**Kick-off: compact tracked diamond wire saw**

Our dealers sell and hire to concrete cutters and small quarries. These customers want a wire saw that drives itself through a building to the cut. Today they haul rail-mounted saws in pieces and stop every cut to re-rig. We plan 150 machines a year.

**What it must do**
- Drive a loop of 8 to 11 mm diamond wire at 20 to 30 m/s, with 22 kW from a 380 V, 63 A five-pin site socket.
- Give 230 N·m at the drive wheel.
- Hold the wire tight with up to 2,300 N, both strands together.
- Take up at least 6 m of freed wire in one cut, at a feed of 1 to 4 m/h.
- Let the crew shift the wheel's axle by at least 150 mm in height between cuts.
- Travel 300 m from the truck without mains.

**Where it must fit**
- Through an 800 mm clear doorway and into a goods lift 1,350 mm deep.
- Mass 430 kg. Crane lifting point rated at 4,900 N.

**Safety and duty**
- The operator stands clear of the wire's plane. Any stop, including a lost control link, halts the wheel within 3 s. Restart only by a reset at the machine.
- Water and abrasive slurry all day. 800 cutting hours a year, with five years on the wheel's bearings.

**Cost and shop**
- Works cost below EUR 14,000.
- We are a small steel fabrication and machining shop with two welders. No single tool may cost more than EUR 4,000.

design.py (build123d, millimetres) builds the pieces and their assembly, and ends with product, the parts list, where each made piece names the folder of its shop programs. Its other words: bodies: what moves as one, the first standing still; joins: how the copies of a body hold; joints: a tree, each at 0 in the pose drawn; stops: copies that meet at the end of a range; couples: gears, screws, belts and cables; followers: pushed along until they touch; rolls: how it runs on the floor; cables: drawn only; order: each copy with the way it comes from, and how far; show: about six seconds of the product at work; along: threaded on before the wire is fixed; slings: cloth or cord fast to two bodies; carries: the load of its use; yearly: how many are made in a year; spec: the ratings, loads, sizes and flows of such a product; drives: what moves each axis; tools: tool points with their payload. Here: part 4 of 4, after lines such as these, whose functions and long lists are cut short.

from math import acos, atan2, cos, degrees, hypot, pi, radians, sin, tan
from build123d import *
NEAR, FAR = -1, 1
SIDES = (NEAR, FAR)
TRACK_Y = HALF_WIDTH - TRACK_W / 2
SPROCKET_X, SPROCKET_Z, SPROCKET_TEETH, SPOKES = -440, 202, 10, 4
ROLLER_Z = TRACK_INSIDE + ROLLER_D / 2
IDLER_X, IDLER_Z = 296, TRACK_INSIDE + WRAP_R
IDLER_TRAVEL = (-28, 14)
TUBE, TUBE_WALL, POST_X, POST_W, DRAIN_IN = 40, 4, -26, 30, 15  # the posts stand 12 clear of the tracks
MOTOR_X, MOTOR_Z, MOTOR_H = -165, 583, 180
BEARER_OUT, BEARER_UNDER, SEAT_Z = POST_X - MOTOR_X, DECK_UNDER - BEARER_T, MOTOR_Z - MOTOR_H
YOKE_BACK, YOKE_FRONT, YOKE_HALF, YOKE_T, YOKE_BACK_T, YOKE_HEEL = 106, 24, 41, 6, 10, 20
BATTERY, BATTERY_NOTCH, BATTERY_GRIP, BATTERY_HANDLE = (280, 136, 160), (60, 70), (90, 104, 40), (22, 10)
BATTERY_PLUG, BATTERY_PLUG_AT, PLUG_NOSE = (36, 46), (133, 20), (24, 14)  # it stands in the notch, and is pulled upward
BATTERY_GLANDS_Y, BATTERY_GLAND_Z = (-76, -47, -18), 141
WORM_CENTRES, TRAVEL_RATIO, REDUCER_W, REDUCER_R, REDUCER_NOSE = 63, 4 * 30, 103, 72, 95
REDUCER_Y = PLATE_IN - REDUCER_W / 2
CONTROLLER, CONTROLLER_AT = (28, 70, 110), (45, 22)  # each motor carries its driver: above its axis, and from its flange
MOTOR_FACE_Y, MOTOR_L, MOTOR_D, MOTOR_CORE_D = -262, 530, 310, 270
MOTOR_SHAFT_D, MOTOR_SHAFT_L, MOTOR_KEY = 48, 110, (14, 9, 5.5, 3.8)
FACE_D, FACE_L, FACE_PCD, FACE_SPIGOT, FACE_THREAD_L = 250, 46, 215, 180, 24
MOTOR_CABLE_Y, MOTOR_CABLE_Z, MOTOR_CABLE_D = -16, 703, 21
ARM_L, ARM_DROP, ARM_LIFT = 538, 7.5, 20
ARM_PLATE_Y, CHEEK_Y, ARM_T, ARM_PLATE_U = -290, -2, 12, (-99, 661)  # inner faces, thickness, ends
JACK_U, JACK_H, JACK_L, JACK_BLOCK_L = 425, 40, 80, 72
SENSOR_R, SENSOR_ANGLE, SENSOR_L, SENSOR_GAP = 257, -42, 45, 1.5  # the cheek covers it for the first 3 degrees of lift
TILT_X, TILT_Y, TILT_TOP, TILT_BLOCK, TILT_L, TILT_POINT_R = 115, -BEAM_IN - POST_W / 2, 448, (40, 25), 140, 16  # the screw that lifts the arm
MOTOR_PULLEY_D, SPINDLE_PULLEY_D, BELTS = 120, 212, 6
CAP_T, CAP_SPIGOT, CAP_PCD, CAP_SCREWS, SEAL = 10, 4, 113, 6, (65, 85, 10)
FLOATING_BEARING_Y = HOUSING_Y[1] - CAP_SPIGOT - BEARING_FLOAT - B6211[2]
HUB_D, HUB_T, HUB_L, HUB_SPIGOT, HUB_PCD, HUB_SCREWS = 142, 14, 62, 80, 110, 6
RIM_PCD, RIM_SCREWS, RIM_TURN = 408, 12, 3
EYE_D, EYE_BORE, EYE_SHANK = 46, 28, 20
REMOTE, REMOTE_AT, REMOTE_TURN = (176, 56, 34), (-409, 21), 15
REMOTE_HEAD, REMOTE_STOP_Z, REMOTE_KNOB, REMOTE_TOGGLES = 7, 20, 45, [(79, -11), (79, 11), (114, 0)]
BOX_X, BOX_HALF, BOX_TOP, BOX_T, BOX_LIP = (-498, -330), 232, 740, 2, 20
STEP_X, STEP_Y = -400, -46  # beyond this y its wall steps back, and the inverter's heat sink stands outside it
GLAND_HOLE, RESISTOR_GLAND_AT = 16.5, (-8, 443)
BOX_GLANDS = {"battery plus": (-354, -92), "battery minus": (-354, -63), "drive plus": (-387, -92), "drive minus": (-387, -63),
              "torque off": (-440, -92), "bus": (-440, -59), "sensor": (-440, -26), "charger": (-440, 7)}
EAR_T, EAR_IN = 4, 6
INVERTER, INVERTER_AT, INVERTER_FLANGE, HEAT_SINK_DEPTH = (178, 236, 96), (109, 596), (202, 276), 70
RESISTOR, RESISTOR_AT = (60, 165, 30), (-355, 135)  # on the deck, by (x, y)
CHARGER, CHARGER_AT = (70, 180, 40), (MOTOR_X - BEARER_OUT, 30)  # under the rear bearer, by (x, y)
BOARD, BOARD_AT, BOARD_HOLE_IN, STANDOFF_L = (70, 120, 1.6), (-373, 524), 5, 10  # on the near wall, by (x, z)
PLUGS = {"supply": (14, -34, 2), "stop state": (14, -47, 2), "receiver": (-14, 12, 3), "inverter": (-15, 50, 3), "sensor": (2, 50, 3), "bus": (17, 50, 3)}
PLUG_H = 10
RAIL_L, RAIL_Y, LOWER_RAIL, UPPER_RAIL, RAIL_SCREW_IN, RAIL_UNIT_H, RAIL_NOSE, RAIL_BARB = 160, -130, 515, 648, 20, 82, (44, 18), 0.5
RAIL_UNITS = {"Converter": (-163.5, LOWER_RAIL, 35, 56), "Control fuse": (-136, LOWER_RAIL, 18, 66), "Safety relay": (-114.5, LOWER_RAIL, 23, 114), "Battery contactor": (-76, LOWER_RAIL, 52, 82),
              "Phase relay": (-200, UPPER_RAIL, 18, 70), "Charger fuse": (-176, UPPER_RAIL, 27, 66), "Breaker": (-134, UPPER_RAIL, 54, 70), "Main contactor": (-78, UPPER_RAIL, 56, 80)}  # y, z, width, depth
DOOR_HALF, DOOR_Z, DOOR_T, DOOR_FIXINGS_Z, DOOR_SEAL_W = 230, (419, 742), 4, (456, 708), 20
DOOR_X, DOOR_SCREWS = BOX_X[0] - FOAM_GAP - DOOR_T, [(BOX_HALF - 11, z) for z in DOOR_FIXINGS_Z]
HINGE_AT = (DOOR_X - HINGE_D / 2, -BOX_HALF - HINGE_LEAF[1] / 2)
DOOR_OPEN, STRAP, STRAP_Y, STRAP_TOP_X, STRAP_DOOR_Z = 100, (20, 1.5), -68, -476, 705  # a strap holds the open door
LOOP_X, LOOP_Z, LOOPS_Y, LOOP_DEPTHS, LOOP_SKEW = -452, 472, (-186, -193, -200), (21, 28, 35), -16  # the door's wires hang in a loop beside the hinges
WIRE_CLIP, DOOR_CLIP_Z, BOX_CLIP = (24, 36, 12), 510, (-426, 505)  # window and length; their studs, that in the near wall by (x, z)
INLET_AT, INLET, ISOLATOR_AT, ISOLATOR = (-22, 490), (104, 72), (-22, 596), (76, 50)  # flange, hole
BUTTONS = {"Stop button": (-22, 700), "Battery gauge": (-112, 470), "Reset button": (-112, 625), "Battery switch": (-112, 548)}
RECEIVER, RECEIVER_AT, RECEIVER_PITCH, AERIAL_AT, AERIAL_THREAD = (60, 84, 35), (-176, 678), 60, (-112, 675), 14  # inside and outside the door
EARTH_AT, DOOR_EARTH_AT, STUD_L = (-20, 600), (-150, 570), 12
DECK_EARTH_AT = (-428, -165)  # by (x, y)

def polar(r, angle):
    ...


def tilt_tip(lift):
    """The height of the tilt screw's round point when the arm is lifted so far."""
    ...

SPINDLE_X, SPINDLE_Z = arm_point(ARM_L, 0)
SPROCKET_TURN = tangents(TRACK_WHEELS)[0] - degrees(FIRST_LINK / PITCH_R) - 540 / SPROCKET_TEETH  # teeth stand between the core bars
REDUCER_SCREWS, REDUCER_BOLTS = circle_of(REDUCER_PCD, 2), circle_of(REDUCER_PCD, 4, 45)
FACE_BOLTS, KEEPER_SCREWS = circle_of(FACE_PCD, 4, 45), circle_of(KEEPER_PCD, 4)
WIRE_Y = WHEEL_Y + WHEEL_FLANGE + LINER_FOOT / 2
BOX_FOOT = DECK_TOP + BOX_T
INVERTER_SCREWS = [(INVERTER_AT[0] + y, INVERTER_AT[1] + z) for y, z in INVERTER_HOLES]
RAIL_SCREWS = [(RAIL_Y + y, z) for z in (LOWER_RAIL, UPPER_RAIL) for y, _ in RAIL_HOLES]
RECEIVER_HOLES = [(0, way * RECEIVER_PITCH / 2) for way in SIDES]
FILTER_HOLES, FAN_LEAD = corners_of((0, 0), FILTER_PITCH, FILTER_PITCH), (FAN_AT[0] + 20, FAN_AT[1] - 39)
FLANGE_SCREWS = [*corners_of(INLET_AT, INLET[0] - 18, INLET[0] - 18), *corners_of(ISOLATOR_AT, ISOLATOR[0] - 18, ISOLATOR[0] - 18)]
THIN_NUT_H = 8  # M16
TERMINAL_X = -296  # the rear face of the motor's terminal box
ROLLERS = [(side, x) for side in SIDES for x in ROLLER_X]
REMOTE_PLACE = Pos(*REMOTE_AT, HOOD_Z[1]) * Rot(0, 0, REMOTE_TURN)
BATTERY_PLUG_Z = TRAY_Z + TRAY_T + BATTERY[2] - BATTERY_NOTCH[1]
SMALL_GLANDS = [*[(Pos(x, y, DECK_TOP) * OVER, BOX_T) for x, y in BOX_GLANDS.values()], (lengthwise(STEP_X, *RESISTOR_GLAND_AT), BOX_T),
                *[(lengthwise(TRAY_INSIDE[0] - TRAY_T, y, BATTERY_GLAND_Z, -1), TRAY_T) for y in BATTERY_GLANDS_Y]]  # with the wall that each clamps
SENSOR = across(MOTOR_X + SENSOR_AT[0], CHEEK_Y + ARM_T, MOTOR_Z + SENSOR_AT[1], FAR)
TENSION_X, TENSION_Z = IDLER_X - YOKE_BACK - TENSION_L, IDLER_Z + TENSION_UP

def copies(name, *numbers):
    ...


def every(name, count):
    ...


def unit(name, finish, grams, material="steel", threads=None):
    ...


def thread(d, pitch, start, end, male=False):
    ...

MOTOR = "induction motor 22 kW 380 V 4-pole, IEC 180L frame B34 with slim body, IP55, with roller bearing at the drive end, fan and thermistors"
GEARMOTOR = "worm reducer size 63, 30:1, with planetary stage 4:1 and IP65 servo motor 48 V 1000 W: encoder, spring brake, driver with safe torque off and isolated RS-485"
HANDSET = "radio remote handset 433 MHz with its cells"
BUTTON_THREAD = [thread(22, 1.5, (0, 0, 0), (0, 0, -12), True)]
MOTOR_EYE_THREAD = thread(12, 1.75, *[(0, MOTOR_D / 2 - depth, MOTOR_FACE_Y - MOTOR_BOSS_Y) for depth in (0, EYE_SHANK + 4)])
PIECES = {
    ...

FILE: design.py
    "Earth washer": unit("toothed lock washer DIN 6798 A 5.3", "zinc steel", 0.3),
    "Sprocket washer": unit("thick washer DIN 7349 17 x 40 x 6", "zinc steel", 48),
    "Reducer key": unit("parallel key DIN 6885 A 8 x 7 x 80", "steel", 34),
    "Sprocket key": unit("parallel key DIN 6885 A 8 x 7 x 40", "steel", 15),
    "Motor key": unit("parallel key DIN 6885 A 14 x 9 x 90", "steel", 86),
    "Spindle key": unit("parallel key DIN 6885 A 14 x 9 x 50", "steel", 46),
    # The eye is screwed into the bail, which carries the machine by its chassis and stands clear of the motor
    "Lifting eye": unit("eye bolt M12, grade 8, 750 kg in any direction", "zinc steel", 115, "steel", [thread(12, 1.75, (0, 0, 0), (0, 0, -EYE_SHANK), True)]),
    "Track": unit("rubber track 148 x 60 x 35 with steel cords and core bars", "#34322f rubber", 8500, "rubber"),
    "V-belt": unit("V-belt XPA 1582", "black rubber", 170, "rubber"),

    "Main motor": unit(MOTOR, "#3f86ad paint", 115000, "cast iron", [*[thread(12, 1.75, (x, y, 0), (x, y, -FACE_THREAD_L)) for x, y in FACE_BOLTS], MOTOR_EYE_THREAD]),
    "Main rotor": unit(MOTOR, "steel", 55000, "steel", [thread(16, 2, (0, 0, MOTOR_SHAFT_L), (0, 0, MOTOR_SHAFT_L - 36))]),
    "Reducer case": unit(GEARMOTOR, "dark grey paint", 3800, "aluminium", [thread(8, 1.25, (x, y, way * REDUCER_W / 2), (x, y, way * (REDUCER_W / 2 - 16))) for way in SIDES for x, y in REDUCER_SCREWS + REDUCER_BOLTS]),
    "Worm wheel": unit(GEARMOTOR, "bronze", 1800, "phosphor bronze"),
    "Travel motor": unit(GEARMOTOR, "chrome", 4600, "aluminium"),
    "Travel rotor": unit(GEARMOTOR, "steel", 2200),
    "Track controller": unit(GEARMOTOR, "black paint", 450, "aluminium"),
    "Battery": unit("lithium battery pack 48 V 32 Ah with protection board, 80 A fuse and thermistor", "#1f4f9c plastic", 14000, "ABS"),
    "Battery plug": unit("keyed battery plug 48 V 80 A with two charging pins", "black plastic", 90, "PA6 V0"),
    "Inverter": unit("inverter 22 kW 380 V 45 A for through-wall mounting, IP55 heat sink with fans, brake chopper, thermistor input, Modbus and safe torque off", "#2b2d30 plastic", 7500, "ABS V0"),
    "Brake resistor": unit("braking resistor 40 ohm 900 V, IP65, 20 kJ a stop, with thermal cut-out", "aluminium", 500, "aluminium"),
    "Receiver": unit("radio receiver 433 MHz 24 V 1 W with serial output and two stop relays", "#e0b020 plastic", 200, "ABS", [thread(5, 0.8, (x, y, 0), (x, y, 9)) for x, y in RECEIVER_HOLES]),
    "Aerial": unit("stub aerial 433 MHz, IP67, for a 16 mm hole", "black plastic", 30, "PA6", [thread(16, 1.5, (0, 0, 0), (0, 0, -AERIAL_THREAD), True)]),
    "Arm sensor": unit("inductive sensor M12 x 1, 24 V, PNP, flush, range 4 mm, IP67", "steel", 25, "stainless steel 304", [thread(12, 1, (0, 0, 0), (0, 0, SENSOR_L), True)]),
    "Charger": unit("automatic battery charger 380 V in, 54.6 V 4 A out, potted, IP67", "aluminium", 1100, "aluminium"),
    "DIN rail": unit(f"DIN rail 35 x 7.5 x {RAIL_L}", "zinc steel", 50),
    "Converter": unit("isolated DC converter 48 V to 24 V 1.25 A, current-limited, with on-off input and DIN rail clip", "dark grey plastic", 120, "PA6 V0"),
    "Safety relay": unit("safety relay 24 V 2 W, two channels, monitored reset, two instant and two delayed force-guided contacts, with DIN rail clip", "#e0b020 plastic", 240, "PA6 V0"),
    "Battery contactor": unit("DC contactor 2-pole 48 V 80 A with mirror contact, coil 24 V 2 W, with DIN rail clip", "light grey plastic", 450, "PA6 V0"),
    "Phase relay": unit("phase and voltage relay 380 V with DIN rail clip", "light grey plastic", 100, "PA6 V0"),
    "Control fuse": unit("fuse holder 2-pole 60 V DC with 2 A fuses and DIN rail clip", "white plastic", 60, "PA6 V0"),
    "Charger fuse": unit("fuse holder 3-pole 380 V with 2 A fuses and DIN rail clip", "white plastic", 110, "PA6 V0"),
    "Main contactor": unit("contactor 3-pole 380 V 50 A with mirror contact, coil 24 V DC 5 W, with DIN rail clip", "dark grey plastic", 900, "PA6 V0"),
    "Breaker": unit("circuit breaker 3-pole 380 V 63 A with DIN rail clip", "white plastic", 380, "PA6 V0"),
    "Mains inlet": unit("panel inlet IEC 60309 five-pin 380 V 63 A IP67", "red plastic", 600, "PA6 V0"),
    "Isolator": unit("isolator switch 3-pole 380 V 63 A", "#e0b020 plastic", 300, "PA6 V0"),
    "Stop button": unit("emergency stop button 22 mm, two NC contacts 6 A", "red plastic", 70, "PA6", BUTTON_THREAD),
    "Battery gauge": unit("battery gauge 22 mm 48 V", "black plastic", 25, "PA6", BUTTON_THREAD),
    "Reset button": unit("push button 22 mm, NO contact 6 A", "#1f4f9c plastic", 35, "PA6", BUTTON_THREAD),
    "Battery switch": unit("key switch 22 mm 48 V 6 A", "black plastic", 60, "PA6", BUTTON_THREAD),
    "Box fan": unit("filter fan 88 x 88, IP55, 24 V 3 W, 30 m3/h, with mat and louvres", "light grey plastic", 200, "ABS V0"),
    "Outlet filter": unit("outlet filter 88 x 88, IP55, with mat and louvres", "light grey plastic", 60, "ABS V0"),
    "Earth lug": unit("ring terminal M5 for 10 mm2", "copper", 1, "copper"),
    "Remote": unit(HANDSET, "#f26a32 plastic", 280, "PA6-GF30", [*[thread(12, 0.75, (x, y, REMOTE[2]), (x, y, REMOTE[2] - 8)) for x, y in REMOTE_TOGGLES],
                                                                  thread(16, 1, (REMOTE[0], 0, REMOTE_STOP_Z), (REMOTE[0] - 8, 0, REMOTE_STOP_Z))]),
    "Remote knob": unit(HANDSET, "black plastic", 6, "ABS"),
    "Remote toggle base": unit(HANDSET, "black plastic", 6, "ABS", [thread(12, 0.75, (0, 0, 0), (0, 0, -7), True)]),
    "Remote toggle": unit(HANDSET, "#e03030 plastic", 2, "ABS"),
    "Remote stop": unit(HANDSET, "#e03030 plastic", 10, "ABS", [thread(16, 1, (0, 0, 0), (0, 0, -7), True)]),
}

NAMES = {NEAR: "near", FAR: "far"}
SIDE_NUMBERS = [(NAMES[side], side, k) for k, side in enumerate(SIDES, 1)]
ROLLER_NAMES = [f"{NAMES[side]} {end} roller" for side in SIDES for end in ("rear", "front")]
DOOR_SCREW_NAMES, DOOR_SCREW_OUT = ["lower door screw", "upper door screw"], 360 * 12 / 0.8
TILT_TURNS, TILT_NUT_DOWN = 360 * (tilt_tip(ARM_LIFT) - tilt_tip(0)) / 2, 360 * (tilt_tip(0) - TILT_L - TILT_TOP + TILT_BLOCK[1] + THIN_NUT_H) / 2
pair = lambda name, k: copies(name, 2 * k - 1, 2 * k)

BODIES = {
    "chassis": every("Track beam", 2),
    "arm": ["Arm plate-1", "Pivot bush-1", "Arm cheek-1", "Arm tube-1", "Arm shelf-1", "Jack bar-1", "Jack block-1", "Spindle housing-1", "Guard face-1", *every("Cap screw", 2 * CAP_SCREWS),
            *every("Saddle washer", 4), *every("Saddle bolt", 4), *every("V-belt", BELTS),
            *[c for name in ("Jack screw", "Jack nut", "Clamp washer", "Clamp bolt", "Clamp nut", "Saddle", "Spindle bearing outer", "Bearing cap", "Lip seal",
                             "Guard band", "Guard post", "Guard washer", "Guard screw") for c in every(name, 2)]],
    "main rotor": ["Main rotor-1", "Motor key-1", "Motor pulley-1", "End washer-1", "Lock washer-1", "End bolt-1"],
    "wheel": ["Spindle-1", "Spindle pulley-1", "Wheel hub-1", "Drive wheel-1", "Wheel liner-1", "Retaining ring-1", *every("Spindle bearing inner", 2), *every("Seal sleeve", 2),
              *every("Spindle key", 2), *[c for name in ("End washer", "Lock washer", "End bolt") for c in copies(name, 2, 3)], *every("Rim screw", RIM_SCREWS), *every("Rim nut", RIM_SCREWS), *every("Hub screw", HUB_SCREWS)],
    "tilt screw": ["Tilt screw-1"],
    "tilt nut": ["Tilt nut-1"],
    "door": ["Box door-1", "Door gasket-1", *every("Hinge socket", 2), *every("Door nut", len(FLANGE_SCREWS)), *every("Flange screw", len(FLANGE_SCREWS)), "Mains inlet-1", "Isolator-1",
             *[f"{name}-1" for name in BUTTONS], *every("Panel nut", len(BUTTONS)), *[f"Earth {part}-2" for part in ("stud", "lug", "washer", "nut")],
             *copies("Stud", 3, 4), *copies("Stud nut", 3, 4), "Wire clip-2", "Receiver-1", *every("Receiver screw", 2), "Aerial-1", "Aerial nut-1"],
    **{name: [f"Door screw-{k}"] for k, name in enumerate(DOOR_SCREW_NAMES, 1)},
    **{name: [f"Roller-{k}", *pair("Roller bearing outer", k)] for k, name in enumerate(ROLLER_NAMES, 1)},
}
JOINTS = [
    {"name": "tilt screw", "type": "screw", "on": "chassis", "moves": "tilt screw", "at": [TILT_X, TILT_Y, TILT_TOP], "axis": [0, 0, 1], "pitch": 2, "range": [0, TILT_TURNS],
     "after": {"tilt nut": TILT_NUT_DOWN}, "holds_by": ["Tilt nut-1", "Tilt block-1"]},
    {"name": "tilt nut", "type": "screw", "on": "tilt screw", "moves": "tilt nut", "at": [TILT_X, TILT_Y, TILT_TOP - TILT_BLOCK[1]], "axis": [0, 0, 1], "pitch": 2, "range": [TILT_NUT_DOWN, 0]},
    *[{"name": name, "type": "screw", "on": "chassis", "moves": name, "at": [BOX_X[0], *at], "axis": [-1, 0, 0], "pitch": 0.8, "range": [0, DOOR_SCREW_OUT], "comes_out": True}
      for name, at in zip(DOOR_SCREW_NAMES, DOOR_SCREWS)],
    {"name": "door", "type": "hinge", "on": "chassis", "moves": "door", "at": [*HINGE_AT, DOOR_FIXINGS_Z[0]], "axis": [0, 0, 1], "range": [0, DOOR_OPEN],
     "after": dict.fromkeys(DOOR_SCREW_NAMES, DOOR_SCREW_OUT), "holds_by": ["Door screw-1", "Box door-1"]},
    {"name": "arm tilt", "type": "hinge", "on": "chassis", "moves": "arm", "at": [MOTOR_X, ARM_PLATE_Y - ARM_T / 2, MOTOR_Z], "axis": [0, -1, 0], "range": [0, ARM_LIFT],
     "holds_by": ["Clamp washer-1", "Quadrant-1"]},
    {"name": "main motor", "type": "hinge", "on": "chassis", "moves": "main rotor", "at": [MOTOR_X, MOTOR_FACE_Y, MOTOR_Z], "axis": [0, 1, 0]},
    {"name": "wheel", "type": "hinge", "on": "arm", "moves": "wheel", "at": [SPINDLE_X, FLOATING_BEARING_Y, SPINDLE_Z], "axis": [0, 1, 0]},
    *[{"name": name, "type": "hinge", "on": "chassis", "moves": name, "at": [x, side * TRACK_Y, ROLLER_Z], "axis": [0, 1, 0]} for name, (side, x) in zip(ROLLER_NAMES, ROLLERS)],
]
COUPLES = [{"follows": "main motor", "drive": "wheel", "between": ["Motor pulley-1", "Spindle pulley-1"], "belt": "V-belt-1"}]
STOPS = [{"joint": "arm tilt", "at": 0, "between": ["Clamp bolt-1", "Quadrant-1"]}, {"joint": "arm tilt", "at": ARM_LIFT, "between": ["Clamp bolt-2", "Quadrant-1"]},
         {"joint": "tilt nut", "at": TILT_NUT_DOWN, "between": ["Tilt nut-1", "Tilt screw-1"]},
         {"joint": "door", "at": 0, "between": ["Box door-1", "Door standoff-1"]}]
# 22 kW at 1470 rpm is 143 N m; the belts give 1.77 times that at 832 rpm, less a loss of 5%. The inverter allows 150% for a minute, and stops the wheel's 5 kJ in 2 s through the brake resistor.
# The belts run past the arm's tilt, which is set by hand and has no drive
DRIVES = [{"joint": "wheel", "by": ["Main motor-1", "Main rotor-1"], "rated": 240, "peak": 360, "speed": 4992, "brake": False, "with": "arm tilt"}]
SCREW_TURNS = [360 * travel / 1.75 for travel in IDLER_TRAVEL]

for name, side, k in SIDE_NUMBERS:
    y = side * TRACK_Y
    BODIES |= {
        f"{name} sprocket": [*[f"{piece}-{k}" for piece in ("Sprocket", "Sprocket shaft", "Worm wheel", "Reducer key", "Sprocket key", "Sprocket washer", "Sprocket nut")],
                             *pair("Shaft bearing inner", k), *pair("Shaft spacer", k)],
        f"{name} travel rotor": [f"Travel rotor-{k}"],
        f"{name} yoke": [*pair("Yoke cheek", k), f"Yoke back-{k}", f"Idler axle-{k}", *copies("Idler spacer", 3 * k - 2, 3 * k - 1, 3 * k), *pair("Idler bearing inner", k), *pair("Idler nut", k)],
        f"{name} idler": [f"Idler-{k}", *pair("Idler bearing outer", k)],
        f"{name} tension screw": [f"Tension screw-{k}", f"Tension clip-{k}"],
    }
    JOINTS += [
        {"name": f"{name} track", "type": "hinge", "on": "chassis", "moves": f"{name} sprocket", "at": [SPROCKET_X, y, SPROCKET_Z], "axis": [0, 1, 0], "holds_by": [f"Reducer case-{k}", f"Worm wheel-{k}"]},
        {"name": f"{name} travel motor", "type": "hinge", "on": "chassis", "moves": f"{name} travel rotor", "at": [SPROCKET_X, side * REDUCER_Y, SPROCKET_Z + WORM_CENTRES], "axis": [1, 0, 0]},
        {"name": f"{name} idler slide", "type": "slide", "on": "chassis", "moves": f"{name} yoke", "at": [IDLER_X, y, IDLER_Z], "axis": [1, 0, 0], "range": list(IDLER_TRAVEL)},
        {"name": f"{name} tension screw", "type": "hinge", "on": f"{name} yoke", "moves": f"{name} tension screw", "at": [IDLER_X - YOKE_BACK, y, TENSION_Z], "axis": [1, 0, 0], "range": SCREW_TURNS},
        {"name": f"{name} idler", "type": "hinge", "on": f"{name} yoke", "moves": f"{name} idler", "at": [IDLER_X, y, IDLER_Z], "axis": [0, 1, 0]},
    ]
    COUPLES += [
        {"follows": f"{name} travel motor", "drive": f"{name} track", "ratio": TRAVEL_RATIO, "between": [f"Travel rotor-{k}", f"Worm wheel-{k}"], "unit": True},
        {"follows": f"{name} idler", "drive": f"{name} track", "between": [f"Idler-{k}", f"Sprocket-{k}"], "belt": f"Track-{k}"},
        *[{"follows": ROLLER_NAMES[n - 1], "drive": f"{name} track", "between": [f"Roller-{n}", f"Sprocket-{k}"], "belt": f"Track-{k}"} for n in (2 * k - 1, 2 * k)],
    ]
    COUPLES += [{"follows": f"{name} idler slide", "drive": f"{name} tension screw", "ratio": 1.75 / 360, "between": [f"Weld nut-{k}", f"Tension screw-{k}"]}]
    STOPS += [{"joint": f"{name} idler slide", "at": IDLER_TRAVEL[0], "between": [f"Idler axle-{k}", f"Fork leg-{2 * k}"]}]
    # 1000 W at 3000 rpm is 3.2 N m. At a creep the gears pass 48%, so 120:1 gives 180 N m, or 1880 N a track.
    # A feed of 1 to 5 m/h is 3 to 17 rpm, which the encoder holds; the driver limits the peak to what the reducer bears, and the spring brake holds the pull at rest.
    DRIVES += [{"joint": f"{name} track", "by": [f"Travel motor-{k}", f"Travel rotor-{k}"], "rated": 180, "peak": 200, "speed": 150, "brake": True}]


def joined(how, firsts, seconds):
    """Each of the firsts to its second, or all to one."""
    return [[a, b, how] for a, b in zip(firsts, [seconds] * len(firsts) if isinstance(seconds, str) else seconds)]


twice = lambda name, count: [c for c in every(name, count) for _ in SIDES]
FORK_BACKS, BEARERS = ["Near fork back-1", "Far fork back-1"], ["Rear bearer-1", "Front bearer-1"]
WALL_NUTS, FLOOR_GLANDS = len(INVERTER_SCREWS) + len(RAIL_SCREWS), len(BOX_GLANDS)
TRAY_GLANDS = range(FLOOR_GLANDS + 2, len(SMALL_GLANDS) + 1)
RAIL_COPIES = [f"{name}-1" for name in RAIL_UNITS]
JOINS = [
    # MAG fillet welds of the chassis, the bail, the yokes, the arm and the spindle housing
    *joined("weld", every("Axle boss", 4), twice("Track beam", 2)),
    *[[tube, member, "weld"] for tube in copies("Cross tube", 1, 2) for member in every("Track beam", 2)],
    *[[tube, member, "weld"] for tube in ("Cross tube-3", "Front bearer-1") for member in every("Post", 2)],
    *joined("weld", BEARERS, "Deck-1"),
    *joined("weld", every("Bail arch", 2), "Bail beam-1"),

    *[[other, plate, "weld"] for other in ("Rear tube-1", "Deck-1") for plate in every("Drive plate", 2)],
    *joined("weld", [*every("Post", 2), *every("Drive plate", 2), *FORK_BACKS], 3 * every("Track beam", 2)),
    *joined("weld", ["Cross tube-3", "Front bearer-1"], "Quadrant-1"),
    *joined("weld", ["Post-1", "Front bearer-1", "Tilt block-1"], "Tilt gusset-1"),
    *joined("weld", every("Fork leg", 4), [back for back in FORK_BACKS for _ in SIDES]),
    *joined("weld", every("Fork rib", 4), [back for back in FORK_BACKS for _ in SIDES]),  # to web and flanges, from the open inner end
    *joined("weld", every("Weld nut", 2), FORK_BACKS),
    *joined("weld", every("Yoke cheek", 4), twice("Yoke back", 2)),
    *[[member, half, "weld"] for member in ("Tray rear-1", "Tray front-1", "Battery stop-1", "Cross tube-2") for half in every("Battery tray", 2)],
    *joined("weld", ["Battery tray-2", "Track beam-1", "Near fork back-1"], "Battery tray-1"),
    ["Cable lug-1", "Rear tube-1", "weld"],
    *joined("weld", every("Hood tab", 4), "Deck-1"),
    *[[member, side, "weld"] for member in ("Arm tube-1", "Arm shelf-1", "Jack bar-1") for side in ("Arm plate-1", "Arm cheek-1")],
    *joined("weld", ["Arm tube-1", "Jack bar-1", "Jack block-1"], "Arm shelf-1"),
    ["Jack block-1", "Arm cheek-1", "weld"],
    *joined("weld", every("Saddle", 2), "Spindle housing-1"),
    # TIG welds of the sheet work
    *joined("weld", [*every("Guard band", 2), *every("Guard post", 2)], "Guard face-1"),
    ["Guard band-1", "Guard band-2", "weld"],
    *joined("weld", ["Hood near side-1", "Hood far side-1"], "Hood-1"),
    *joined("weld", ["Box floor-1", "Box top-1", *every("Hinge pin", 2)], "Box shell-1"),
    *joined("weld", every("Hinge socket", 2), "Box door-1"),
    *joined("press", every("Roller bearing outer", 8), twice("Roller", 4)),
    *joined("press", every("Idler bearing outer", 4), twice("Idler", 2)),
    *joined("press", every("Shaft bearing outer", 4), twice("Bearing carrier", 2)),
    *joined("press", every("Shaft bearing inner", 4), twice("Sprocket shaft", 2)),
    *joined("press", every("Spindle bearing inner", 2), "Spindle-1"),
    *joined("press", every("Lip seal", 2), every("Bearing cap", 2)),
    ["Pivot bush-1", "Arm plate-1", "press"],
    *joined("press", [*every("Wall nut", WALL_NUTS), *every("Door standoff", 2), *every("Standoff", 4), *every("Fan nut", 8), "Earth stud-1", "Stud-2"], "Box shell-1"),
    *joined("press", every("Motor dowel", 2), BEARERS),
    ["Battery plug-1", "Battery-1", "press"],
    ["Stud-1", "Box top-1", "press"],
    *joined("press", every("Lid nut", 4), twice("Battery tray", 2)),
    *joined("press", [*every("Door nut", len(FLANGE_SCREWS)), "Earth stud-2", *copies("Stud", 3, 4)], "Box door-1"),
    *joined("snap", RAIL_COPIES, [f"DIN rail-{1 + (z == UPPER_RAIL)}" for _, z, _, _ in RAIL_UNITS.values()]),
    *joined("snap", every("Tension clip", 2), every("Tension screw", 2)),
    *joined("glue", ["Lid gasket-1", "Door gasket-1"], ["Battery lid-1", "Box door-1"]),
    *joined("glue", every("End bolt", 3), ["Main rotor-1", "Spindle-1", "Spindle-1"]),
    *joined("glue", every("Idler nut", 4), twice("Idler axle", 2)),
    *joined("glue", every("Hub screw", HUB_SCREWS), "Wheel hub-1"),
    *joined("glue", every("Rim nut", RIM_SCREWS), every("Rim screw", RIM_SCREWS)),
    *joined("glue", every("Cap screw", 2 * CAP_SCREWS), "Spindle housing-1"),
    *joined("glue", every("Guard screw", 2), every("Guard post", 2)),
    *joined("glue", every("Trunnion screw", 4), "Main motor-1"),
    *joined("glue", every("Keeper screw", 4), "Trunnion-1"),
    *joined("glue", every("Bail screw", 4), 2 * BEARERS),
    *joined("glue", every("Carrier screw", 8), [case for case in every("Reducer case", 2) for _ in REDUCER_BOLTS]),
    *joined("glue", every("Reducer screw", 4), twice("Reducer case", 2)),
    *joined("press", ["Remote knob-1", *every("Remote toggle", 3)], ["Remote-1", *every("Remote toggle base", 3)]),
    ["Remote-1", "Hood-1", "rests"],
]

AHEAD, BEHIND, ABOVE, BELOW, FROM_NEAR, FROM_FAR = [1, 0, 0], [-1, 0, 0], [0, 0, 1], [0, 0, -1], [0, -1, 0], [0, 1, 0]
ARM_ALONG, ARM_UP = Vector(cos(radians(ARM_DROP)), 0, -sin(radians(ARM_DROP))), Vector(sin(radians(ARM_DROP)), 0, cos(radians(ARM_DROP)))


def put(what, way=None, travel=60):
    step = {"put": [what] if isinstance(what, str) else list(what)}
    return step if way is None else step | {"from": list(way), "travel": travel}


def bearing(name, k):
    return [f"{name} bearing inner-{k}", f"{name} bearing outer-{k}"]


def group(name, *steps):
    return {"group": name, "steps": list(steps)}


def fork(k):
    return [group(f"fork {k}", put(FORK_BACKS[k - 1]), put(f"Weld nut-{k}", AHEAD), put(pair("Fork leg", k), AHEAD),
                  *[put(rib, AHEAD) for rib in reversed(pair("Fork rib", k))]), put(f"@fork {k}", AHEAD)]


def track_drive(side, k):
    out, inward = [0, side, 0], [0, -side, 0]
    return [
        {"put": [f"{piece}-{k}" for piece in ("Reducer case", "Worm wheel", "Travel motor", "Travel rotor", "Track controller")], "path": [[0, -5 * side, 0], [-450, 0, 0]]},
        put(pair("Reducer screw", k), out),
        group(f"carrier {k}", put(f"Sprocket shaft-{k}"), put(bearing("Shaft", 2 * k - 1), out, 150), put(f"Bearing carrier-{k}", out, 150), put(f"Shaft spacer-{2 * k - 1}", out, 150),
              put(bearing("Shaft", 2 * k), out, 130), put(f"Shaft spacer-{2 * k}", out, 110), put([f"Reducer key-{k}", f"Sprocket key-{k}"], [cos(radians(SPROCKET_TURN)), 0, sin(radians(SPROCKET_TURN))], 20)),
        put(f"@carrier {k}", out, 140), put(copies("Carrier screw", *range(4 * k - 3, 4 * k + 1)), out),
        group(f"idler {k}", put(f"Idler-{k}"), put(bearing("Idler", 2 * k - 1), inward, 30), put(f"Idler spacer-{3 * k - 1}", out, 40), put(bearing("Idler", 2 * k), out, 30)),
        group(f"yoke {k}", put(f"Yoke back-{k}"), put(pair("Yoke cheek", k), AHEAD), put(f"@idler {k}", AHEAD, 130), put(copies("Idler spacer", 3 * k - 2, 3 * k), ABOVE, 120), put(f"Idler axle-{k}", out, 130),
              put(f"Idler nut-{2 * k - 1}", FROM_NEAR, 30), put(f"Idler nut-{2 * k}", FROM_FAR, 30)),
        put(f"Tension screw-{k}", BEHIND, 70), put(f"@yoke {k}", AHEAD, 170), put(f"Tension clip-{k}", ABOVE, 40),
        *[step for n in (2 * k - 1, 2 * k) for step in (
            put(f"Roller axle-{n}", out, 80), put(f"Axle washer-{2 * n - 1}", inward, 25), put(f"Axle nut-{2 * n - 1}", inward, 25),
            group(f"roller {n}", put(f"Roller-{n}"), put(bearing("Roller", 2 * n - 1), inward, 40), put(f"Roller spacer-{n}", out, 110), put(bearing("Roller", 2 * n), out, 40)))],
        put([f"@roller {2 * k - 1}", f"Sprocket-{k}"], out, 160), put(f"@roller {2 * k}", out, 160),  # the sprocket stands between the rear roller's flanges
        put([f"Sprocket washer-{k}", *copies("Axle washer", 4 * k - 2, 4 * k)], out, 40), put([f"Sprocket nut-{k}", *copies("Axle nut", 4 * k - 2, 4 * k)], out, 40),
    ]


ORDER = [
    put("Track beam-1"), put(copies("Axle boss", 1, 2), FROM_NEAR), put(copies("Cross tube", 1, 2), FROM_FAR), put("Battery tray-1", FROM_FAR), put("Battery tray-2", FROM_FAR),
    put(["Tray rear-1", "Tray front-1", "Battery stop-1"], ABOVE, 150),
    group("far beam", put("Track beam-2"), put(copies("Axle boss", 3, 4), FROM_FAR)), put("@far beam", FROM_FAR),
    *fork(1), *fork(2), put([*every("Post", 2), *every("Drive plate", 2)], ABOVE), put("Rear tube-1", BEHIND), put("Cable lug-1", BEHIND), put("Cross tube-3", BEHIND), put("Front bearer-1", ABOVE),
    put("Quadrant-1", FROM_FAR, 30), put("Deck-1", BEHIND, 520), put("Rear bearer-1", FROM_FAR, 520), put(every("Hood tab", 4), ABOVE), put("Tilt gusset-1", AHEAD), put("Tilt block-1", AHEAD),

    put(every("Motor dowel", 2), ABOVE, 30), put("Arm sensor-1", FROM_FAR, 30), put("Sensor nut-1", FROM_FAR, 50),
    {"put": ["Charger-1"], "path": [[0, 0, -80], [0, 400, 0]]}, put(copies("Deck screw", 3, 4), BELOW),

    group("box", put("Box shell-1"), put([*every("Wall nut", WALL_NUTS), "Earth stud-1"], AHEAD, 15), put([*every("Standoff", 4), "Stud-2", *copies("Fan nut", 1, 2, 3, 4)], FROM_NEAR, 30),
          put(copies("Fan nut", 5, 6, 7, 8), FROM_FAR, 30), {"put": every("Door standoff", 2), "path": [[15, 0, 0], [0, 0, 330]]},
          put("Box floor-1", BELOW), put("Box top-1", ABOVE), put(every("Hinge pin", 2), FROM_NEAR), put("Stud-1", ABOVE, 20),
          put(["Motor cable gland-1", f"Cable gland-{FLOOR_GLANDS + 1}"], AHEAD, 30), put(["Motor gland nut-1", f"Gland nut-{FLOOR_GLANDS + 1}"], BEHIND, 200),
          put(every("Cable gland", FLOOR_GLANDS), BELOW, 20), *[{"put": [c], "path": [[0, 0, 15], [-200, 0, 0]]} for c in every("Gland nut", FLOOR_GLANDS)],
          *[put(f"Earth {part}-1", BEHIND, 200) for part in ("lug", "washer", "nut")],
          *[{"put": what, "path": [[0, 40, 0], [-200, 0, 0]]} for what in (["Feed board-1"], every("Board screw", 4), ["Wire clip-1"], ["Stud nut-2"])],
          put(every("DIN rail", 2), BEHIND, 200), put(every("Rail screw", len(RAIL_SCREWS)), BEHIND, 200), put(RAIL_COPIES, BEHIND, 200),
          put("Inverter-1", BEHIND, 200), put(every("Unit screw", len(INVERTER_SCREWS)), BEHIND, 200), {"put": ["Stud nut-1"], "path": [[0, 0, -15], [-60, 0, 0]]}),

    group("door", put("Box door-1"), put(every("Hinge socket", 2), BEHIND), put("Door gasket-1", AHEAD), put(every("Door nut", len(FLANGE_SCREWS)), AHEAD, 15),
          put(["Earth stud-2", *copies("Stud", 3, 4), "Mains inlet-1", "Isolator-1", "Aerial-1", *[f"{name}-1" for name in BUTTONS]], BEHIND),
          *[put(f"Earth {part}-2", AHEAD, 50) for part in ("lug", "washer", "nut")], put(["Wire clip-2", "Receiver-1"], AHEAD), put(copies("Stud nut", 3, 4), AHEAD),
          put([*every("Flange screw", len(FLANGE_SCREWS)), *every("Receiver screw", 2)], BEHIND, 20), put([*every("Panel nut", len(BUTTONS)), "Aerial nut-1"], AHEAD, 50)),

    put(copies("Cable gland", *TRAY_GLANDS), BEHIND, 20), {"put": copies("Gland nut", *TRAY_GLANDS), "path": [[15, 0, 0], [0, 0, 120]]},
    put(copies("Lid nut", 1, 2), FROM_FAR, 15), put(copies("Lid nut", 3, 4), FROM_NEAR, 15),
    {"put": ["Battery-1"], "path": [[0, 0, BATTERY[2] + 1], [400, 0, 0]]}, put("Battery plug-1", ABOVE, 100),
    group("lid", put("Battery lid-1"), put("Lid gasket-1", BELOW, 40)), put("@lid", ABOVE, 40), put(copies("Lid screw", 1, 2), FROM_NEAR, 20), put(copies("Lid screw", 3, 4), FROM_FAR, 20),
    *[step for _, side, k in SIDE_NUMBERS for step in track_drive(side, k)],
    {"put": every("Track", 2), "in_place": "wound"},  # endless; levered on from the side with the idler drawn back

    group("motor", put(["Main motor-1", "Main rotor-1"]), put("Trunnion-1", FROM_NEAR, 130), put(every("Trunnion screw", 4), FROM_NEAR, 40), put("Motor key-1", AHEAD, 10)),
    put("@motor", ABOVE, 400), put(every("Motor washer", 4), ABOVE, 10),
    *[{"put": pair("Motor bolt", k), "path": [[0, 0, 36], [60 * way, 0, 0]]} for k, way in ((1, -1), (2, 1))],
    group("bail", put("Bail beam-1"), put("Bail arch-1", FROM_NEAR), put("Bail arch-2", FROM_FAR)),
    put("@bail", ABOVE, 400), put(pair("Bail screw", 1), FROM_NEAR), put(pair("Bail screw", 2), FROM_FAR),
    put("Brake resistor-1", ABOVE, 400), put(copies("Deck screw", 1, 2), ABOVE, 400),
    {"put": ["@box"], "path": [[0, 0, 40], [-200, 0, 0]]}, put(every("Box bolt", 4), ABOVE, 400),
    put("Box fan-1", FROM_FAR), put(every("Fan screw", 4), FROM_FAR), put("Outlet filter-1", FROM_NEAR), put(every("Filter screw", 4), FROM_NEAR),
    *[{"put": [c], "path": [[0, 0, 15], [-100, 0, 0]]} for c in ("Earth lug-3", "Earth washer-3", "Earth screw-1")],
    {"put": ["@door"], "turn": {"at": [*HINGE_AT, 0], "axis": [0, 0, 1], "angle": 90}, "path": [[0, 0, 30], [-100, 0, 0]]},
    {"put": ["Door strap-1"], "in_place": "tied"},  # it goes under its two nuts while the door is open
    put(every("Door screw", len(DOOR_SCREWS)), BEHIND, 20),
    group("spindle", put("Spindle housing-1"), put(every("Saddle", 2), -ARM_UP),
          group("shaft", put("Spindle-1"), put(bearing("Spindle", 1), FROM_NEAR, 120)), put("@shaft", FROM_NEAR, 400), put(bearing("Spindle", 2), FROM_FAR, 120),
          *[step for k, way in ((1, FROM_NEAR), (2, FROM_FAR)) for step in (
              put(f"Seal sleeve-{k}", way, 100), group(f"cap {k}", put(f"Bearing cap-{k}"), put(f"Lip seal-{k}", [0, -way[1], 0], 20)), put(f"@cap {k}", way, 100),
              put(copies("Cap screw", *range(CAP_SCREWS * (k - 1) + 1, CAP_SCREWS * k + 1)), way, 30))],
          put(every("Spindle key", 2), [cos(radians(RIM_TURN)), 0, sin(radians(RIM_TURN))], 20), put("Wheel hub-1", FROM_FAR, 80), put("End washer-3", FROM_FAR, 20), put("Lock washer-3", FROM_FAR, 20), put("End bolt-3", FROM_FAR, 50)),
    group("arm", put("Arm plate-1"), put("Arm shelf-1", FROM_FAR), put(["Arm tube-1", "Jack bar-1", "Jack block-1"], FROM_FAR), put("Arm cheek-1", FROM_FAR), put("Pivot bush-1", FROM_NEAR, 30),
          {"put": ["@spindle"], "path": [[0, 3, 0], list(ARM_UP * 10), [0, 90, 0], list(ARM_UP * 200)]}, put(every("Saddle washer", 4), -ARM_UP, 20), put(every("Saddle bolt", 4), -ARM_UP, 40),
          group("jack 1", put("Jack screw-1"), put("Jack nut-1", ARM_ALONG, JACK_L)), group("jack 2", put("Jack screw-2"), put("Jack nut-2", -ARM_ALONG, JACK_L)),
          put("@jack 1", -ARM_ALONG, 60), put("@jack 2", ARM_ALONG, 60)),
    {"put": ["@arm"], "path": [[0, -88, 0], [800, 0, 0]]}, group("lifter", put("Tilt screw-1"), put("Tilt nut-1", ABOVE, 60)), put("@lifter", BELOW, 40),
    put("Keeper ring-1", FROM_NEAR, 90), put(every("Keeper screw", 4), FROM_NEAR, 20),
    put(every("Clamp washer", 2), FROM_FAR, 20), put(every("Clamp bolt", 2), FROM_FAR), {"put": every("Clamp nut", 2), "path": [[0, -40, 0], [0, 0, -100], [650, 0, 0]]},
    put(["Motor pulley-1", "Spindle pulley-1"], FROM_NEAR, 130), put(copies("End washer", 1, 2), FROM_NEAR, 50), put(copies("Lock washer", 1, 2), FROM_NEAR, 50), put(copies("End bolt", 1, 2), FROM_NEAR),
    {"put": every("V-belt", BELTS), "in_place": "wound"},  # endless; laid on with the spindle slid back
    group("wheel", put("Drive wheel-1"), put("Wheel liner-1", FROM_FAR), put("Retaining ring-1", FROM_FAR), put(every("Rim screw", RIM_SCREWS), FROM_NEAR), put(every("Rim nut", RIM_SCREWS), FROM_FAR, 25)),
    put("@wheel", FROM_FAR, 300), put(every("Hub screw", HUB_SCREWS), FROM_FAR),
    group("guard", put("Guard face-1"), put(every("Guard post", 2), FROM_FAR), put("Guard band-1", FROM_FAR), put("Guard band-2", FROM_FAR)),
    put("@guard", FROM_NEAR, 140), put(every("Guard washer", 2), FROM_FAR, 20), put(every("Guard screw", 2), FROM_FAR, 40),
    group("hood", put("Hood-1"), put("Hood near side-1", FROM_NEAR), put("Hood far side-1", FROM_FAR)), put("@hood", ABOVE, 400),
    put(copies("Hood screw", 1, 2), BEHIND, 20), put(copies("Hood screw", 3, 4), AHEAD, 20), put("Lifting eye-1", ABOVE, 40),
    put(["Remote-1", "Remote knob-1", "Remote stop-1", *every("Remote toggle base", 3), *every("Remote toggle", 3)], ABOVE, 30),
]


def lead(d, colour, *corners, on_door=0):
    """A cable along straight runs; each corner is bent to a radius of more than three diameters. Its first points may swing with the door."""
    points = [Vector(p) for p in corners]
    ways = [(b - a).normalized() for a, b in zip(points, points[1:])]
    through = [(points[0], ways[0])]
    for p, a, b in zip(points[1:], ways, ways[1:]):
        back = 3.1 * d * tan(radians(a.get_angle(b) / 2))
        through += [(p - a * back, a), (p + b * back, b)] if back > 0.01 else [(p, a)]
    through.append((points[-1], ways[-1]))
    return {"d": d, "finish": f"{colour} plastic",
            "through": [["door" if k < on_door else "chassis", [round(v, 1) for v in p], [round(v, 3) for v in way]] for k, (p, way) in enumerate(through)]}


def corners_along(a, b, moves, stops):
    """Each move runs along the axes that it names: to the next of the stops, or to b if it is the last along that axis."""
    corners, moves, stops = [tuple(a)], moves.split(), iter(stops)
    for k, move in enumerate(moves, 1):
        corners.append(tuple(p if axis not in move else next(stops) if axis in "".join(moves[k:]) else end for axis, p, end in zip("xyz", corners[-1], b)))
    return corners


def route(d, colour, a, b, moves, *stops, **words):
    return lead(d, colour, *corners_along(a, b, moves, stops), **words)


def link(d, colour, a, b, level, **words):
    """A wire between two terminals that face the same way along x, which crosses at x = level."""
    return route(d, colour, a, b, "x yz x", level, **words)


def door_wire(d, colour, a, lane, layer, b, moves, *stops):
    """A wire that runs along the door to its hinges, hangs in a loop from its clip, and rises to a terminal in the box."""
    x, y = DOOR_X + LOOP_DEPTHS[layer], LOOPS_Y[lane]
    door, low = list(dict.fromkeys([a, (x, *a[1:]), (x, y, a[2]), (x, y, DOOR_CLIP_Z - 14)])), LOOP_Z + x - LOOP_X
    return lead(d, colour, *door, (x, y, low), *corners_along((2 * LOOP_X - x, y + LOOP_SKEW, low), b, moves, stops), on_door=2 * len(door) - 2)


WALL_X, LUG_X = BOX_X[1] - BOX_T, STEP_X - BOX_T - 2
TOP, BOTTOM, POLES, POLE_PITCH = 1, -1, {"brown": -1, "black": 0, "grey": 1}, 17


def pole(name, end, dy=0, out=30):
    """A power terminal in the upper or lower face of a unit on a rail."""
    y, z, _, _ = RAIL_UNITS[name]
    return WALL_X - out, y + dy, z + end * RAIL_UNIT_H / 2


def clamp(name, end, dy=0, dz=0):
    """A push-in control terminal in the upper or lower shoulder of a unit on a rail."""
    y, z, _, depth = RAIL_UNITS[name]
    return WALL_X - depth + RAIL_NOSE[1], y + dy, z + end * (RAIL_UNIT_H + RAIL_NOSE[0]) / 4 + dz


def inverter(x, z):
    """A terminal in the inverter's near end."""
    return x, INVERTER_AT[0] - INVERTER[0] / 2, z


def flank(at, depth, r=10, angle=180):
    """A terminal on the side of a device in the door."""
    dy, dz = polar(r, angle)
    return DOOR_X + depth, round(at[0] + dy, 1), round(at[1] + dz, 1)


def receiver(depth, y=RECEIVER_AT[0] + RECEIVER[0] / 2, z=RECEIVER_AT[1] - RECEIVER[1] / 2):
    return DOOR_X + depth, y, z


def plug(name):
    return BOARD_AT[0] - PLUGS[name][0], STANDOFF_L + BOARD[2] + PLUG_H - BOX_HALF, BOARD_AT[1] + PLUGS[name][1]


def lug(dy, dz):
    """A ring terminal on the box's earth stud."""
    return LUG_X, EARTH_AT[0] + dy, EARTH_AT[1] + dz


def driver(y, along=0, dz=0):
    """A socket in a track controller, measured from its rear end."""
    return SPROCKET_X + REDUCER_NOSE + CONTROLLER_AT[1] + along, y, SPROCKET_Z + WORM_CENTRES + CONTROLLER_AT[0] + CONTROLLER[0] / 2 + dz


def battery_lead(d, k, b, moves, *stops):
    """From the battery's plug, with slack to pull it, through a gland of the tray and up behind the posts."""
    a = (BATTERY_PLUG_AT[0], BATTERY_PLUG_AT[1] - BATTERY_PLUG[0] / 2, BATTERY_PLUG_Z + BATTERY_PLUG[1] - 8 * (k + 1))
    inside = corners_along(a, (POST_X - 42, BATTERY_GLANDS_Y[k], BATTERY_GLAND_Z), "y x z x", [BATTERY_PLUG_AT[0] - 45])
    return lead(d, "black", *inside[:-1], *corners_along(inside[-1], b, moves, stops))


def over_gland(name, unit, end):
    """The terminal of a unit that stands straight over a gland in the floor."""
    return (*BOX_GLANDS[name], pole(unit, end)[2])


def on_remote(x, y, z):
    return tuple((REMOTE_PLACE * Pos(x, y, z)).position)


INLET_R, ISOLATOR_R, DRIVER_IN = INLET[1] / 2 - 0.5, ISOLATOR[1] / 2 - 0.5, REDUCER_Y - CONTROLLER[1] / 2
OVER_RAILS, BETWEEN_RAILS, UNDER_RAILS = (z + way * (RAIL_UNIT_H / 2 + 22) for z, way in ((UPPER_RAIL, 1), (UPPER_RAIL, -1), (LOWER_RAIL, -1)))
MOTOR_CORES = {"brown": (1, 1), "black": (1, -1), "grey": (-1, 1), "green": (-1, -1)}
MOTOR_END, CHARGER_Z = (TERMINAL_X - 16, MOTOR_CABLE_Y, MOTOR_CABLE_Z), BEARER_UNDER - CHARGER[2] + 8
# 380 V, 44 A, three phases, 10 mm2: inlet, isolator, breaker 63 A, main contactor, inverter; its screened cable takes the motor's earth and thermistors too.
#   The inverter's chopper feeds the brake resistor (750 V, 7 A for 2 s). The site's supply brings the residual-current breaker.
# 380 V behind the 2 A charger fuse, which three short taps of 6 mm2 feed: the phase relay, and the charger (0.7 A), whose 54.6 V 4 A go to the battery's own charging pins.
# 48 V, 48 A (55 A peak), 10 mm2: battery with its 80 A fuse, plug, both poles of the battery contactor, near track controller, far track controller.
#   Each controller sits on its motor and works its phases, encoder and brake (48 V, 0.3 A).
# 48 V behind the 2 A control fuse, which two short taps of 6 mm2 feed from the contactor's battery side: the converter; the key switch turns it on and feeds the gauge.
# 24 V, 0.7 A, from the converter, isolated from the battery, in cables of two cores: safety relay, both contactors' coils, filter fan, feed board, and from that the receiver and the arm sensor.
# The stop has two channels: the button's two contacts, each in series with one of the receiver's stop relays, go to the safety relay, which latches off.
#   At once it drops the battery contactor and both controllers' torque-off inputs, so that the brakes close, and opens the inverter's stop input, so that it brakes the wheel.
#   After 2 s it drops the inverter's torque-off input and, through the phase relay, the main contactor.
#   Only the reset button starts it again, and only while both contactors' mirror contacts are closed. Its signal output makes the board clear every command.
# The board reads the receiver, whose aerial stands outside the door, and works inverter and controllers over RS-485: run, direction, speed, current and faults. A TVS array guards each of its two bus plugs.
#   It slows the feed as the wheel's current rises, and limits the tracks' torque to a pull of 2300 N while the arm sensor sees the arm down, and to 1500 N otherwise.
#   The weight holds the machine down against either pull. The wheel pulls on the lower strand, which helps.
#   The board's accelerometer stops feed and wheel if the machine pitches by 2 degrees in a cut.
CABLES = [
    *[cable for colour, k in POLES.items() for cable in (
        lead(6, colour, flank(INLET_AT, 32, INLET_R, 90 - 15 * k), flank(ISOLATOR_AT, 32, ISOLATOR_R, 22 * k - 90), on_door=2),
        door_wire(6, colour, flank(ISOLATOR_AT, LOOP_DEPTHS[k + 1], ISOLATOR_R), 1, k + 1, pole("Breaker", TOP, POLE_PITCH * k), "z y x z", OVER_RAILS),
        route(6, colour, pole("Breaker", BOTTOM, POLE_PITCH * k, 39 + 6.5 * k), pole("Main contactor", BOTTOM, POLE_PITCH * k, 39 + 6.5 * k), "z y z", BETWEEN_RAILS),
        route(6, colour, pole("Main contactor", TOP, POLE_PITCH * k), inverter(WALL_X - 92, UPPER_RAIL + 14 + 10 * k), "z x z y", OVER_RAILS),
        route(5, colour, pole("Breaker", BOTTOM, POLE_PITCH * k, 18 + 5.5 * k), pole("Charger fuse", BOTTOM, 9 * k, 18 + 5.5 * k), "z y z", BETWEEN_RAILS))],
    *[route(6, colour, inverter(STEP_X - 35 + 3.2 * a, MOTOR_CABLE_Z + 3.2 * b), Vector(MOTOR_END) + (0, 3.2 * a, 3.2 * b), "y x") for colour, (a, b) in MOTOR_CORES.items()],
    lead(MOTOR_CABLE_D, "orange", (STEP_X - 11, *MOTOR_END[1:]), MOTOR_END),  # the screened sheath of those four cores
    route(6, "orange", inverter(STEP_X - 27, LOWER_RAIL - 15), (RESISTOR_AT[0], RESISTOR_AT[1] - RESISTOR[1] / 2 + 2 * EAR_IN, RESISTOR_GLAND_AT[1]), "y z x y", RESISTOR_GLAND_AT[0]),
    door_wire(6, "green", flank(INLET_AT, LOOP_DEPTHS[2], INLET_R, 130), 0, 2, lug(-6, -5), "z y x"),
    door_wire(4, "green", flank(DOOR_EARTH_AT, DOOR_T + 2, 6), 0, 1, lug(-5, 5), "z y x"),
    route(6, "green", lug(6, 4), inverter(STEP_X - 25, EARTH_AT[1] + 4), "x y"),
    route(6, "green", lug(2, -7), (DECK_EARTH_AT[0], DECK_EARTH_AT[1] + 6, BOX_FOOT + 4), "x z y yz", BOX_FOOT + 13, DECK_EARTH_AT[1] + 35),
    link(4, "grey", clamp("Charger fuse", TOP, -3), clamp("Phase relay", TOP, -5), WALL_X - 66),
    route(7, "black", clamp("Charger fuse", TOP, 7), (CHARGER_AT[0] - CHARGER[0] / 2, BOX_GLANDS["charger"][1], CHARGER_Z), "x y z x", BOX_GLANDS["charger"][0]),

    *[battery_lead(7, k, over_gland(name, "Battery contactor", BOTTOM), "z xy z", CHARGER_Z + 6) for k, name in enumerate(("battery plus", "battery minus"))],
    battery_lead(6, 2, (CHARGER_AT[0] + CHARGER[0] / 2, BATTERY_GLANDS_Y[2], CHARGER_Z), "z x"),
    *[route(7, "black", over_gland(name, "Battery contactor", BOTTOM), driver(BOX_GLANDS[name][1]), "z x") for name in ("drive plus", "drive minus")],
    *[lead(d, "black", driver(-DRIVER_IN, along), driver(DRIVER_IN, along)) for d, along in ((7, 20), (7, 40), (6, 80))],
    *[route(5, colour, pole("Battery contactor", BOTTOM, -1.5, out), pole("Control fuse", BOTTOM, 0, out), "z y z", UNDER_RAILS) for colour, out in (("red", 35), ("black", 42))],

    link(4, "red", clamp("Control fuse", TOP, 0, -5), clamp("Converter", TOP, 2, -5), WALL_X - 62),
    door_wire(5, "red", flank(BUTTONS["Battery switch"], LOOP_DEPTHS[0]), 0, 0, clamp("Converter", TOP, -5, 4), "z y x"),
    link(4, "red", flank(BUTTONS["Battery switch"], 36, 0), flank(BUTTONS["Battery gauge"], 36, 0), DOOR_X + 49, on_door=6),
    link(4, "red", clamp("Converter", BOTTOM, 6, 5), clamp("Safety relay", BOTTOM, -7, 5), WALL_X - 111),
    route(4, "red", clamp("Converter", BOTTOM, -10, 6.5), plug("supply"), "x y"),
    route(3, "red", clamp("Converter", BOTTOM, 12, -5), (FAN_LEAD[0], BOX_HALF, FAN_LEAD[1]), "x yz y xz y", STEP_X - 19, RAIL_Y, UNDER_RAILS + 17, BOX_HALF - 16),

    lead(5, "yellow", flank(BUTTONS["Stop button"], 24), receiver(24, z=BUTTONS["Stop button"][1]), on_door=2),
    door_wire(5, "yellow", receiver(LOOP_DEPTHS[1], LOOPS_Y[2]), 2, 1, clamp("Safety relay", TOP, -7, 5), "z x y x", WALL_X - 128),
    door_wire(4, "yellow", flank(BUTTONS["Reset button"], LOOP_DEPTHS[2]), 2, 2, clamp("Safety relay", TOP, -7, -5), "z x y x", WALL_X - 128),
    link(5, "yellow", clamp("Safety relay", TOP, 7, -5), clamp("Battery contactor", TOP, 4, -5), WALL_X - 113),
    link(5, "yellow", clamp("Safety relay", TOP, 0, 5), clamp("Main contactor", BOTTOM, -20), WALL_X - 113),
    link(4, "yellow", clamp("Phase relay", BOTTOM, 0, 4), clamp("Main contactor", BOTTOM, -10, 4), WALL_X - 78),
    route(5, "yellow", clamp("Safety relay", TOP, 7, 5), inverter(WALL_X - 123, clamp("Safety relay", TOP, 7, 5)[2]), "x y"),
    route(6, "yellow", pole("Safety relay", BOTTOM, -6, 78), driver(REDUCER_Y + 15, 0, -4), "z xy z y x", UNDER_RAILS, *BOX_GLANDS["torque off"]),
    route(4, "yellow", clamp("Safety relay", BOTTOM, -7, -6.5), plug("stop state"), "x y x y", WALL_X - 111, LOOPS_Y[1]),

    route(3, "black", flank(AERIAL_AT, AERIAL_THREAD, 0), receiver(28, z=AERIAL_AT[1]), "x y", on_door=4),
    door_wire(4, "grey", receiver(LOOP_DEPTHS[0], LOOPS_Y[2]), 2, 0, plug("receiver"), "z xy y", LOOPS_Y[0] - 3),
    route(4, "grey", plug("inverter"), inverter(STEP_X - 11, plug("inverter")[2]), "y xy y", -100, STEP_Y - 6),
    route(6, "grey", plug("bus"), driver(REDUCER_Y - 15, 0, 6), "y xy z y x", -115, *BOX_GLANDS["bus"]),
    route(5, "black", plug("sensor"), (SENSOR * Pos(0, 0, SENSOR_GAP + SENSOR_L)).position, "y xy z x xy x z y", -110, *BOX_GLANDS["sensor"], CHARGER_Z - 15, MOTOR_X - 35, MOTOR_X + 45, REDUCER_Y + 8),
    *[lead(3, "white", on_remote(6, 4 * side, 18), on_remote(-12, 5 * side, 18), on_remote(-30, 8 * side, 1.6), on_remote(-74, 9 * side, 1.6), on_remote(-86, 0, 1.6)) for side in SIDES],  # the remote's lanyard
]

product = {
    "name": "Tracked diamond wire saw, 22 kW",
    "yearly": 150,
    "pieces": PIECES,
    "bodies": BODIES,
    "joins": JOINS,
    "joints": JOINTS,
    "stops": STOPS,
    "couples": COUPLES,
    "slings": [["Door strap-1", "chassis", "door"]],
    "followers": [{"joint": "arm tilt", "between": ["Arm shelf-1", "Tilt screw-1"], "toward": -1}],
    "drives": DRIVES,
    "tools": [{"on": "Wheel hub-1", "at": [SPINDLE_X, WIRE_Y, SPINDLE_Z], "payload_kg": 230}],
    "carries": [{"on": ["Wheel liner-1"], "newtons": 2300, "way": [1, 0, 0]}],
    "rolls": {"along": [1, 0, 0], "wheels": [[f"{name} track", f"Sprocket-{k}"] for name, _, k in SIDE_NUMBERS]},
    "cables": CABLES,
    "order": ORDER,
    "show": [{"move": {"tilt screw": 36 * 360, "tilt nut": -36 * 360}, "seconds": 1}, {"move": {"tilt screw": 0, "tilt nut": 0}, "seconds": 1},
             {"move": {"wheel": 2880, "roll": -300}, "seconds": 4, "steady": True}],
    "spec": {"size": [1200, 700, None], "grams": 430000, "volts": 380, "watts": 22000, "loads": [{"joint": "wheel", "newton_metres": 230}, {"on": "Lifting eye-1", "newtons": 4900, "way": ABOVE}]},
}
